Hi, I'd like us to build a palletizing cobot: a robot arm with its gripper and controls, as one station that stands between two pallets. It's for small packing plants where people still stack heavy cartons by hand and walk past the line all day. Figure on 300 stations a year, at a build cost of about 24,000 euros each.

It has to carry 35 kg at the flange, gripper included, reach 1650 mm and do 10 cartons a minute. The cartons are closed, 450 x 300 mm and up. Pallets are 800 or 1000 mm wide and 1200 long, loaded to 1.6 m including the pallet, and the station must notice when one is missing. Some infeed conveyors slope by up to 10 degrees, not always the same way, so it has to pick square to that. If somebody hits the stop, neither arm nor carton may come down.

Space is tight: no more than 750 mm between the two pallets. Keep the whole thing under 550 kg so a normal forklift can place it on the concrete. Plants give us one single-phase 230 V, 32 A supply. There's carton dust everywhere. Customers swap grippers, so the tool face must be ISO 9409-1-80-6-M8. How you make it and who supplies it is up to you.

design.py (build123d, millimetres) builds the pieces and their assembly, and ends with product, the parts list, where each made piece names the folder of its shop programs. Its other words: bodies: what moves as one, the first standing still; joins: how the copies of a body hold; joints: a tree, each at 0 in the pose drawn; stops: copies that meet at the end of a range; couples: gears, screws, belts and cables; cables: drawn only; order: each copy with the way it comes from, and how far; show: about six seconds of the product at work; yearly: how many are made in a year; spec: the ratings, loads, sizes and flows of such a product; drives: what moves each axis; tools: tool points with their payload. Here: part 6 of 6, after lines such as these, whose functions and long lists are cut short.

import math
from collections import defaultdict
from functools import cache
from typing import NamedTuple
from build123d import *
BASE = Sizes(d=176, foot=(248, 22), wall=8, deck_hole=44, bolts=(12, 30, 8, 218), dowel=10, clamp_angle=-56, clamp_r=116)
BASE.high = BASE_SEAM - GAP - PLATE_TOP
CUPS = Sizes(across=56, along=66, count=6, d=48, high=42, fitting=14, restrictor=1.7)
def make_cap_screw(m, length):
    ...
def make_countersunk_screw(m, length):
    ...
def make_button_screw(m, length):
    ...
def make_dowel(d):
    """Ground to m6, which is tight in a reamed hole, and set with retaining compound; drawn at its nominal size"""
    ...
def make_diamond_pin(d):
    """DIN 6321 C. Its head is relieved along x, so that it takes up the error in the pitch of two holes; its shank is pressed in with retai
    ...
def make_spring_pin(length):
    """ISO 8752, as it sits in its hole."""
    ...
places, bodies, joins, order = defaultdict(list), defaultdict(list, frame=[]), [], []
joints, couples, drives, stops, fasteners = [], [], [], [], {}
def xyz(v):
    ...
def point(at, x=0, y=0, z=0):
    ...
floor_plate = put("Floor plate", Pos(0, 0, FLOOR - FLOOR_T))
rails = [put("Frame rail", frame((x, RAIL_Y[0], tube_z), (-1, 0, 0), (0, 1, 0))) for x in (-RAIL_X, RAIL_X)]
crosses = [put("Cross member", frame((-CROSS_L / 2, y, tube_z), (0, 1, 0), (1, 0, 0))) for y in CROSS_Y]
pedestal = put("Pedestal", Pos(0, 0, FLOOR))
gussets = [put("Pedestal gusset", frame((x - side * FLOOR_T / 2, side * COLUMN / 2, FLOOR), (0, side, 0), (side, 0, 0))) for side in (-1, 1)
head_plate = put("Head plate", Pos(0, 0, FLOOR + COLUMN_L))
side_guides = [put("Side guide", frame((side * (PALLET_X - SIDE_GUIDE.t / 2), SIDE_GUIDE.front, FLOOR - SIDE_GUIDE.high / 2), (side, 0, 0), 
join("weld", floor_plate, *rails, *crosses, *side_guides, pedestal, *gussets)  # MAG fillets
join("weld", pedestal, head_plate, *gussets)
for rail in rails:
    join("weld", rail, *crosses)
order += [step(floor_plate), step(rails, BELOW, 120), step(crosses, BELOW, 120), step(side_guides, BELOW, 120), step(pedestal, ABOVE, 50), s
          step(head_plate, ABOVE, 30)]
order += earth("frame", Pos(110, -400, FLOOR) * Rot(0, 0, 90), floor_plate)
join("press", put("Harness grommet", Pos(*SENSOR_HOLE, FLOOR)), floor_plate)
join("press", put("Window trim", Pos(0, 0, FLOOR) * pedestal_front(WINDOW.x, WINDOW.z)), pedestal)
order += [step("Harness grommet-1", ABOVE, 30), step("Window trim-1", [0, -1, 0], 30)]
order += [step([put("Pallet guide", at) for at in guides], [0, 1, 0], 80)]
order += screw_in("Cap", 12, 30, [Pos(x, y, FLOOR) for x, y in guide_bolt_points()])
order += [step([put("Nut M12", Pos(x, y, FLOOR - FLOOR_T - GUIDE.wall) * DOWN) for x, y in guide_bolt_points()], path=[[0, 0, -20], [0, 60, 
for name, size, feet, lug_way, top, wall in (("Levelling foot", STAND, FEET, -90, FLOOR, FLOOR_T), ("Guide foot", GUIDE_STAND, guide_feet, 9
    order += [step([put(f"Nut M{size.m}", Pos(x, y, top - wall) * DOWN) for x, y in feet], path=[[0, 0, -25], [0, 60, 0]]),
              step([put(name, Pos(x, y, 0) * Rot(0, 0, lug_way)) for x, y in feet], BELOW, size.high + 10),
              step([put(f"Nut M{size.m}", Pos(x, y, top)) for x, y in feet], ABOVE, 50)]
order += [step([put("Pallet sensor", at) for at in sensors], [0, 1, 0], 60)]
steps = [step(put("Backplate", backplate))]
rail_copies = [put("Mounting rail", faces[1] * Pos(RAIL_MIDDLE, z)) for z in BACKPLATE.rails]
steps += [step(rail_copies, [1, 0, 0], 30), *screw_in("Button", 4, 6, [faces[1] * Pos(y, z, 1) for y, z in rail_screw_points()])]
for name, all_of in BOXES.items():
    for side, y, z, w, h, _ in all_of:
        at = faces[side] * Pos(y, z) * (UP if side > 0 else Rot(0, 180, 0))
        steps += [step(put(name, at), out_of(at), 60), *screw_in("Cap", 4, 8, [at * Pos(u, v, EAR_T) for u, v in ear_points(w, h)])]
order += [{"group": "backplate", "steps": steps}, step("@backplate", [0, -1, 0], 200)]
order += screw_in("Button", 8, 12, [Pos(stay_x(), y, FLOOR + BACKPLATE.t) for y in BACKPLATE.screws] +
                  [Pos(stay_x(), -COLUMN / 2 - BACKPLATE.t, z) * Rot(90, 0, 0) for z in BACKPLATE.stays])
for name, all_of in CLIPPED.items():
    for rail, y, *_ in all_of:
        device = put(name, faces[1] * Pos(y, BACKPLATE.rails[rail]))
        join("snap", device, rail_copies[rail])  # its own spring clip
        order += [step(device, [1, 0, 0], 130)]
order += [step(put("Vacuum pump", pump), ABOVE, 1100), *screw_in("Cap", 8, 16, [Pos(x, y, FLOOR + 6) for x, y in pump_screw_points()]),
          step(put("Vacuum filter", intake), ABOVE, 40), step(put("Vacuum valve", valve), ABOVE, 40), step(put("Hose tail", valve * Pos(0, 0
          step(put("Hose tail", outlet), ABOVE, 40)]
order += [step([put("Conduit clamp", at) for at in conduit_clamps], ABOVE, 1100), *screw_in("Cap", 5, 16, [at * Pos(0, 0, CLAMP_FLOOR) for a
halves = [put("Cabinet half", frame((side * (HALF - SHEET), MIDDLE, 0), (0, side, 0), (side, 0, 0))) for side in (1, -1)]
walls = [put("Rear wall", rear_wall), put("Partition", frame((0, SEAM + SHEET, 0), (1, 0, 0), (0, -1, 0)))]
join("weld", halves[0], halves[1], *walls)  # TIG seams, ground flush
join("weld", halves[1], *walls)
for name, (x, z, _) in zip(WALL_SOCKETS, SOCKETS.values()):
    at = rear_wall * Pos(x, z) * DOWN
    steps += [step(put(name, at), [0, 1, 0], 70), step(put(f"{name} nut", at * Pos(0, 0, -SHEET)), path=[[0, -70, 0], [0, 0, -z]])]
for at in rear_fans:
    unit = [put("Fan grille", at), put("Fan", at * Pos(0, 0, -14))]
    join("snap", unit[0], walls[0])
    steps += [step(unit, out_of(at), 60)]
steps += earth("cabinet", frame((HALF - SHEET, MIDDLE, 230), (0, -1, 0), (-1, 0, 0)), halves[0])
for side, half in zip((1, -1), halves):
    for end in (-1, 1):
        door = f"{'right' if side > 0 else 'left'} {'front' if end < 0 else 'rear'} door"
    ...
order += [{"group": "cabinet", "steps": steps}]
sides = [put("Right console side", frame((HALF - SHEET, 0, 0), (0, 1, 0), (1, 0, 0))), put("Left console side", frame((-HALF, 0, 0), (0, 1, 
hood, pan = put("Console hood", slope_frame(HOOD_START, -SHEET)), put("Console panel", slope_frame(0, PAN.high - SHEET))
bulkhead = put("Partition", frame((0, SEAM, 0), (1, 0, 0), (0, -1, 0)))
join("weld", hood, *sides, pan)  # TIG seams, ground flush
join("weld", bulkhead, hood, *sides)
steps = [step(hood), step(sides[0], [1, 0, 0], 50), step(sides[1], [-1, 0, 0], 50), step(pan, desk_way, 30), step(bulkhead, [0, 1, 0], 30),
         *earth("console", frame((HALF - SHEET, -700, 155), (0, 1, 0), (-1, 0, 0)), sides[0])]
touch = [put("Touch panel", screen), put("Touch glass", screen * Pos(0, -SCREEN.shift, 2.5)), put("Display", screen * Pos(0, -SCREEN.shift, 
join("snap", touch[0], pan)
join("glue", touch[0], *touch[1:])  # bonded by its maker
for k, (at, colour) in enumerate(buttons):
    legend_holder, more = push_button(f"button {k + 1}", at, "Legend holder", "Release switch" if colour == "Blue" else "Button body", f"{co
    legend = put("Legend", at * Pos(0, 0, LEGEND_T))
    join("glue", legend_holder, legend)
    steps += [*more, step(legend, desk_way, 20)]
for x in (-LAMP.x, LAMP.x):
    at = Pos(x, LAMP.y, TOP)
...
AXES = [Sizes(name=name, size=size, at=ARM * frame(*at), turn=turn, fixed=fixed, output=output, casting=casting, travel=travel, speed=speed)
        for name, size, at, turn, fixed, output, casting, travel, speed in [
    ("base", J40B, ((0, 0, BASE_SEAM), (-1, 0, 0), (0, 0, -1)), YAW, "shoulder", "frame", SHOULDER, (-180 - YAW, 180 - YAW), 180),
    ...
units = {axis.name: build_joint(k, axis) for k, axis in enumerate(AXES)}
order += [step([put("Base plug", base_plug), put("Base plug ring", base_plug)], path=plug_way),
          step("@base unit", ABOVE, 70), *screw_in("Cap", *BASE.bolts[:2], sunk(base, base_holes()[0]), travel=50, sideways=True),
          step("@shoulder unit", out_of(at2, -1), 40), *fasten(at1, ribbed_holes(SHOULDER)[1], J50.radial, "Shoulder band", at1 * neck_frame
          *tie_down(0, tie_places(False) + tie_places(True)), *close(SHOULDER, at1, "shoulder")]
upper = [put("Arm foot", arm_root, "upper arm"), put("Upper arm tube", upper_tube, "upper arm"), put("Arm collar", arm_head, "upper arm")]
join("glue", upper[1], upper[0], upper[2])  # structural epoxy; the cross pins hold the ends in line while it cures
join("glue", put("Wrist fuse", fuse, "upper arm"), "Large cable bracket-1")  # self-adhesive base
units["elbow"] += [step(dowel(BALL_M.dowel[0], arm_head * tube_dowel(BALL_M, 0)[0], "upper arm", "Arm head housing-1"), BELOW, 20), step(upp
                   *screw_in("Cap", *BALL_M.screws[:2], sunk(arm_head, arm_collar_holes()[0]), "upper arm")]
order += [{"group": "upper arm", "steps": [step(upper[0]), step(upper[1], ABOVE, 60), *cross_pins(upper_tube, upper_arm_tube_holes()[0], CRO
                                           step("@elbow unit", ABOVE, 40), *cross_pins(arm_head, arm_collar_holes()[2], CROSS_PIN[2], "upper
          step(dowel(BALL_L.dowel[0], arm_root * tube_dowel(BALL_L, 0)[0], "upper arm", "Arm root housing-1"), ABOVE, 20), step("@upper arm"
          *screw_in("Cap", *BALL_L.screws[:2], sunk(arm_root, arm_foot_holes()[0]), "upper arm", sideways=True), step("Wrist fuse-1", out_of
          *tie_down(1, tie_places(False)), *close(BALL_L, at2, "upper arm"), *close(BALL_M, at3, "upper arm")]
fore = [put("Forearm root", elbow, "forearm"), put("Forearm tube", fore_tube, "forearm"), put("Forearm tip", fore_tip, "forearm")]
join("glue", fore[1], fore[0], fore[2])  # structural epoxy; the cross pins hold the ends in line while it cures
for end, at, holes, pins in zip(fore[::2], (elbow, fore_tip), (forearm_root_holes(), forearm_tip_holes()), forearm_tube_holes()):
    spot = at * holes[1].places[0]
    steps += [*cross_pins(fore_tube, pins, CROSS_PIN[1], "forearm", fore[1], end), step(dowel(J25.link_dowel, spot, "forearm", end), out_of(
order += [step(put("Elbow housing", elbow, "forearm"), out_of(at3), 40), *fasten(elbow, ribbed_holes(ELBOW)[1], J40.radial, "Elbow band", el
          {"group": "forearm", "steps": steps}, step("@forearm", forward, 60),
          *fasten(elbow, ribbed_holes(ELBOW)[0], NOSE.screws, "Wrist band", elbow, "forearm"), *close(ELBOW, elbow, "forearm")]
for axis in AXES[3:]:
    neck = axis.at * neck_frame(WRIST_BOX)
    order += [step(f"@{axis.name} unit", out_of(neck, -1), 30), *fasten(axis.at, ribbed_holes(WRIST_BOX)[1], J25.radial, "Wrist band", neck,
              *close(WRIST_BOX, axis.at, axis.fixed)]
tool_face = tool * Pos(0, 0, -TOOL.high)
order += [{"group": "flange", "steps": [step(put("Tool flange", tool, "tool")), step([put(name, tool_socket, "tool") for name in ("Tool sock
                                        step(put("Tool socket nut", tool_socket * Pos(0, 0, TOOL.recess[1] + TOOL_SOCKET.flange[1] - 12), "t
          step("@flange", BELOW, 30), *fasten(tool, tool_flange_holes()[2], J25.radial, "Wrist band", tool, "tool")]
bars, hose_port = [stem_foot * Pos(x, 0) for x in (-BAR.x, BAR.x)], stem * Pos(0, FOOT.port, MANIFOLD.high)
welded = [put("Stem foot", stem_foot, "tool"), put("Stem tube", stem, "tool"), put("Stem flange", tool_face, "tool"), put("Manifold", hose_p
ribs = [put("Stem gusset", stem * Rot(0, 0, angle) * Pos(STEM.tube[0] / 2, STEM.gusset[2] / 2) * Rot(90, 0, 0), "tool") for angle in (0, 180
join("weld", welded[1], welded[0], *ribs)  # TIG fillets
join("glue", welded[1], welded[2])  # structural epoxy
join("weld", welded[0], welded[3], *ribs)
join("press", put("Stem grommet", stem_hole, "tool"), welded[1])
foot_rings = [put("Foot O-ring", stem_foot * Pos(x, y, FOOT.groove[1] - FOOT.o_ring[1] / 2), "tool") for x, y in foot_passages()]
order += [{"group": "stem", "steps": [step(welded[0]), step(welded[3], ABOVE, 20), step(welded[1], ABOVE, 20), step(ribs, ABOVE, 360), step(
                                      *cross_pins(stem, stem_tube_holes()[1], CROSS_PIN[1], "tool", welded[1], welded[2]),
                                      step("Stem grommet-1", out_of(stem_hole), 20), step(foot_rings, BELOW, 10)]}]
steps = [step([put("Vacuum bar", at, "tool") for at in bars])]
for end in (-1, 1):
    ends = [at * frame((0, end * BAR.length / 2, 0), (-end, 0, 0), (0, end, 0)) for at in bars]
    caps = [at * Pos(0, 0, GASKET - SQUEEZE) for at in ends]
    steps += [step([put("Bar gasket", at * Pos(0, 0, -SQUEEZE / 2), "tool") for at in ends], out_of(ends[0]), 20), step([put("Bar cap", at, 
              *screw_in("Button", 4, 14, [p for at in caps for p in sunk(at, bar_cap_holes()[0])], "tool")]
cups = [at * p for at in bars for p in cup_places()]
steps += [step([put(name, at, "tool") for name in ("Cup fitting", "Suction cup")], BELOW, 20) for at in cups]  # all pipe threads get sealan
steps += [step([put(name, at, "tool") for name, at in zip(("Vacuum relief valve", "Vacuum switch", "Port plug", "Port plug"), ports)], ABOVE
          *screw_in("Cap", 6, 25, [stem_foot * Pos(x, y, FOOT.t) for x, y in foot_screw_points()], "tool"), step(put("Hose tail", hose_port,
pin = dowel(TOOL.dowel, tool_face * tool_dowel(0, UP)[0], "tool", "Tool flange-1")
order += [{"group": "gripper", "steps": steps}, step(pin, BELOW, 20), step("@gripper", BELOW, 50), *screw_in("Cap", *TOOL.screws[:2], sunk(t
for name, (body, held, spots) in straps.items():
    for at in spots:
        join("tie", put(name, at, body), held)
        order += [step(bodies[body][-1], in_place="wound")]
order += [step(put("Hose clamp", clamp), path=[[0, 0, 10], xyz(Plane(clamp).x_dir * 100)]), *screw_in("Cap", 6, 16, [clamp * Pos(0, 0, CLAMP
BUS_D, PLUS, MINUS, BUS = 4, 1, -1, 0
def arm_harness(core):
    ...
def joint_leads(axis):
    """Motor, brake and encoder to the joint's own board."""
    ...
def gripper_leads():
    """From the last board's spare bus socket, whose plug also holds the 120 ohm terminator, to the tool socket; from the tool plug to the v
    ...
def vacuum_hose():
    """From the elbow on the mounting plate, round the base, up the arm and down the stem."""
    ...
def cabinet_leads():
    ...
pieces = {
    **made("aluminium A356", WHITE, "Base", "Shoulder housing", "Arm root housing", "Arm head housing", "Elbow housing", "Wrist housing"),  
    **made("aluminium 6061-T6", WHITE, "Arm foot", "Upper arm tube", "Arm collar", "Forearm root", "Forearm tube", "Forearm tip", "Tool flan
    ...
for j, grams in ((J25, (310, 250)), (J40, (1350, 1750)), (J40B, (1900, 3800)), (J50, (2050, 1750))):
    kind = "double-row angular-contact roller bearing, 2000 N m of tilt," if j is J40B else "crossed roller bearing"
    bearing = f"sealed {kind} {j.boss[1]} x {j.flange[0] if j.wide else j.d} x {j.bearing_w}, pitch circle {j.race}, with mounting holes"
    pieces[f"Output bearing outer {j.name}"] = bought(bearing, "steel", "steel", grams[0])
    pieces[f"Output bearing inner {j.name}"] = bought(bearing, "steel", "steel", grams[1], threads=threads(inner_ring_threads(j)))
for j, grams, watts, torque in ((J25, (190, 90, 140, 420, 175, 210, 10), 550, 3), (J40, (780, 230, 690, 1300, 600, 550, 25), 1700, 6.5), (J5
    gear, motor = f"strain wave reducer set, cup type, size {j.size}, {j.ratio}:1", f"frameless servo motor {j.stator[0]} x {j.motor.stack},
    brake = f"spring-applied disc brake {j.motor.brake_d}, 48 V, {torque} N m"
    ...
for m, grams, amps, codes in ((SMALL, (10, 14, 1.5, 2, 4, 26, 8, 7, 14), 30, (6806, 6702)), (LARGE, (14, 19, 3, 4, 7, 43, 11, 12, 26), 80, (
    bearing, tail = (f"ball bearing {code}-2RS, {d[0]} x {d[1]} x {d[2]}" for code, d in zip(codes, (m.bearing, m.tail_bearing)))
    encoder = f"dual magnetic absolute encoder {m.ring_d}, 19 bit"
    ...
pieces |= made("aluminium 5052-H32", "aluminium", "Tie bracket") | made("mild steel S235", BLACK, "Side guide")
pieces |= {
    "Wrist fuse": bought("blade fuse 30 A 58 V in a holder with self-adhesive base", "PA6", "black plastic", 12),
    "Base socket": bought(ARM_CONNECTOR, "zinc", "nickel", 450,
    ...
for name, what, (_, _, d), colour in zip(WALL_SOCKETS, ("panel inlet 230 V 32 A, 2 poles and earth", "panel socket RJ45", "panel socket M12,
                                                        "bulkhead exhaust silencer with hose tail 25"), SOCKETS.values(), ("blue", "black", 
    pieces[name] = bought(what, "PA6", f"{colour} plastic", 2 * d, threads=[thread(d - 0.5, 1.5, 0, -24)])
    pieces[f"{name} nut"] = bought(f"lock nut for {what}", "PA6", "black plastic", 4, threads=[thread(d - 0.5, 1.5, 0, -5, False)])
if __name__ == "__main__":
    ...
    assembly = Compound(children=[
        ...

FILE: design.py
        *[at * make_diamond_pin(BASE.dowel) for at in places["Diamond pin"]],  # Diamond pin
        *[at * make_spring_pin(10) for at in places["Spring pin 5x10"]],  # Spring pin 5x10
        *[at * make_spring_pin(20) for at in places["Spring pin 5x20"]],  # Spring pin 5x20
        *[at * make_cap_screw(4, 16) for at in places["Cap screw M4x16"]],  # Cap screw M4x16
        *[at * make_cap_screw(10, 25) for at in places["Cap screw M10x25"]],  # Cap screw M10x25
        *[at * make_cap_screw(8, 30) for at in places["Cap screw M8x30"]],  # Cap screw M8x30
        *[at * make_cap_screw(4, 20) for at in places["Cap screw M4x20"]],  # Cap screw M4x20
        *[at * make_cap_screw(4, 25) for at in places["Cap screw M4x25"]],  # Cap screw M4x25
        *[at * make_cap_screw(4, 35) for at in places["Cap screw M4x35"]],  # Cap screw M4x35
        *[at * make_cap_screw(5, 80) for at in places["Cap screw M5x80"]],  # Cap screw M5x80
        *[at * make_cap_screw(6, 50) for at in places["Cap screw M6x50"]],  # Cap screw M6x50
        *[at * make_cap_screw(3, 6) for at in places["Cap screw M3x6"]],  # Cap screw M3x6
        *[at * make_dowel(8) for at in places["Dowel 8x16"]],  # Dowel 8x16
        *[at * make_dowel(6) for at in places["Dowel 6x12"]],  # Dowel 6x12
        *[at * make_cap_screw(6, 40) for at in places["Cap screw M6x40"]],  # Cap screw M6x40
        *[at * make_cap_screw(8, 20) for at in places["Cap screw M8x20"]],  # Cap screw M8x20
        *[at * make_cap_screw(14, 30) for at in places["Cap screw M14x30"]],  # Cap screw M14x30
        *[at * make_cap_screw(8, 70) for at in places["Cap screw M8x70"]],  # Cap screw M8x70
        *[at * make_cap_screw(6, 25) for at in places["Cap screw M6x25"]],  # Cap screw M6x25
        *[at * make_cap_screw(3, 14) for at in places["Cap screw M3x14"]],  # Cap screw M3x14
        *[at * make_cap_screw(6, 16) for at in places["Cap screw M6x16"]],  # Cap screw M6x16
        *[at * make_cap_screw(4, 50) for at in places["Cap screw M4x50"]],  # Cap screw M4x50
        *[at * make_cap_screw(3, 16) for at in places["Cap screw M3x16"]],  # Cap screw M3x16
        *[at * make_dowel(5) for at in places["Dowel 5x10"]],  # Dowel 5x10
        *[at * make_dowel(4) for at in places["Dowel 4x8"]],  # Dowel 4x8
        *[at * make_cap_screw(5, 16) for at in places["Cap screw M5x16"]],  # Cap screw M5x16
        *[at * make_countersunk_screw(6, 16) for at in places["Countersunk screw M6x16"]],  # Countersunk screw M6x16
        *[at * make_cap_screw(4, 10) for at in places["Cap screw M4x10"]],  # Cap screw M4x10
        *[at * make_cap_screw(6, 35) for at in places["Cap screw M6x35"]],  # Cap screw M6x35
        *[at * make_cap_screw(3, 8) for at in places["Cap screw M3x8"]],  # Cap screw M3x8
        *[at * make_countersunk_screw(5, 16) for at in places["Countersunk screw M5x16"]],  # Countersunk screw M5x16
        *[at * make_cap_screw(3, 10) for at in places["Cap screw M3x10"]],  # Cap screw M3x10
        *[at * make_button_screw(4, 14) for at in places["Button screw M4x14"]],  # Button screw M4x14
    ])

product = {
    "name": "Collaborative palletizer, six axes, 35 kg, 1650 mm",
    "yearly": 300,
    "pieces": pieces,
    "bodies": dict(bodies),
    "joins": joins,
    # The arm's ranges are the drives' own; the controller's zones keep it clear of the cabinet and of itself.
    "joints": joints,
    "stops": stops,
    "couples": couples,
    "drives": drives,
    # A carton of 29 kg hangs 750 below the wrist's axes. The controller keeps it level and under 3 m/s2, which asks 130 N m of the wrist; it slows the base at long reach.
    "tools": [{"on": "Tool flange-1", "at": xyz(tool_face.position), "payload_kg": 35}],
    # Supply rails and what hangs on them:
    #   230 V 32 A: inlet, a lead in a conduit, isolator, filter, then three breakers: drive supply (24 A); pump, behind its contactor (5 A); 24 V supply and brake supply (1 A).
    #     Earth goes from the inlet to the earth bar, and from there to filter, pump, the three supplies and a stud each on frame, cabinet, console and the three panels; each door has a strap.
    #   48 V 104 A, the bus: drive supply, C50 breaker, two DC contactors in series, brake chopper, base connector, then from board to board through the hollow shafts:
    #     2 x 16 mm2 to the elbow, then a 30 A fuse and 2 x 4 mm2. It feeds only the half bridges. A loaded lift takes 66 A at the shoulder and 30 A at the elbow;
    #     the controller plans all moves within 104 A. Each board drives its motor by three orange cores of 10 (shoulder), 6 (base, elbow) or 1.5 mm2 (wrist).
    #     The breaker passes the 25 A of steady work and a lift's second at 96 A; it opens within two minutes at 104 A, and within the hour at 73 A.
    #     The 16 mm2 cores are torsion cable for 360 degrees a metre. Between their ties and the plug's gland, axis 1 twists them by 140 and axis 2 by 260 degrees a metre.
    #   48 V 2.5 A, the control rail: brake supply, two contacts of the safety relay in series, then in the violet CAN FD cable from board to board; its minus is that of the bus.
    #     It alone feeds each board's logic and gate drivers, both encoders (grey) and the brake (blue). The last board reads the vacuum switch through the tool's connector.
    #   24 V 5 A: terminal row to controller, touch panel, four buttons, lamps, three fans, vacuum valve, pump contactor, pallet sensors, conveyor socket and safety relay.
    # The stop button, the controller's safety board, and a scanner and a second stop button on the safety socket each open two channels of the safety relay.
    #   The drives brake the arm; after 0.5 s, whatever they do, the relay drops both DC contactors and the control rail (IEC 60204-1, category 1).
    #   No switch can then conduct, the brakes close however much the motors feed back, and the valve keeps the vacuum.
    # To free a person, the stop button is pulled out and the blue button held. Its two channels go to the safety relay, which then overrides the scanner
    #   and closes contactors and control rail. The motors take the arm's weight before the brakes open, and the touch panel jogs it; the safety board then
    #   allows 30 mm/s, in place of its force limit. Letting go stops it as above. No brake that carries weight ever opens without the bus.
    #   If a drive has failed, the relay closes the control rail alone, only the base's brake opens, and the arm is swung aside by hand.
    #   Without mains, that brake slips under a push of 470 N at full reach.
    # The grip: an open cup's restrictor draws 21 l/min at -40 kPa, where the pump gives 250 at most. So the vacuum switch closes only when twelve cups or more are sealed,
    #   which hold 870 N against the carton's 370 N; three cups give -18 kPa. The controller lifts only with the switch closed, and stops if it opens.
    # Cooling: the console's fan and grille let air in, and the two rear fans draw 200 m3/h past the backplate first and the pump last. The electrics' air warms by 7 K.
    #   The pump is oil-free, and a hose leads its exhaust out through the rear wall.
    # The first of these is the vacuum hose, 25 inside. Hoses end at their tails' tips, without their clips, and plugs are not drawn
    "cables": [vacuum_hose(), *(c for core in (PLUS, MINUS, BUS) for c in arm_harness(core)), *(c for axis in AXES for c in joint_leads(axis)), *gripper_leads(), *cabinet_leads()],
    "order": order,
    "show": [{"move": {"base": 3, "shoulder": -33, "elbow": -15, "wrist pitch": 48}, "seconds": 1.2},
             {"move": {"shoulder": -15, "elbow": 0, "wrist pitch": 15}, "seconds": 0.7},
             {"move": {"base": -87, "tool roll": 90}, "seconds": 1},
             {"move": {"shoulder": -50, "elbow": -12, "wrist pitch": 62, "tool roll": 180}, "seconds": 1.1},
             {"move": {"shoulder": -20, "elbow": 10, "wrist pitch": 10, "wrist yaw": 30}, "seconds": 0.9},
             {"move": {"base": 0, "shoulder": 0, "elbow": 0, "wrist pitch": 0, "wrist yaw": 0, "tool roll": 0}, "seconds": 1.2}],
    "spec": {"grams": 500000, "volts": 230, "watts": 6140, "mates": [["Tool flange-1", "PCD 80"]],
             "loads": [{"on": "Stem foot-1", "newtons": 190, "way": [1, 0, 0]}],  # carton and gripper at 3 m/s2, with the moment that they give at the stem's top
             "flows": [{"of": "air", "bar": -0.6, "in": xyz(point(cups[0], 0, 0, CUPS.fitting)), "out": xyz(point(hose_port, 0, 0, 36)), "bore": 5}]},
}
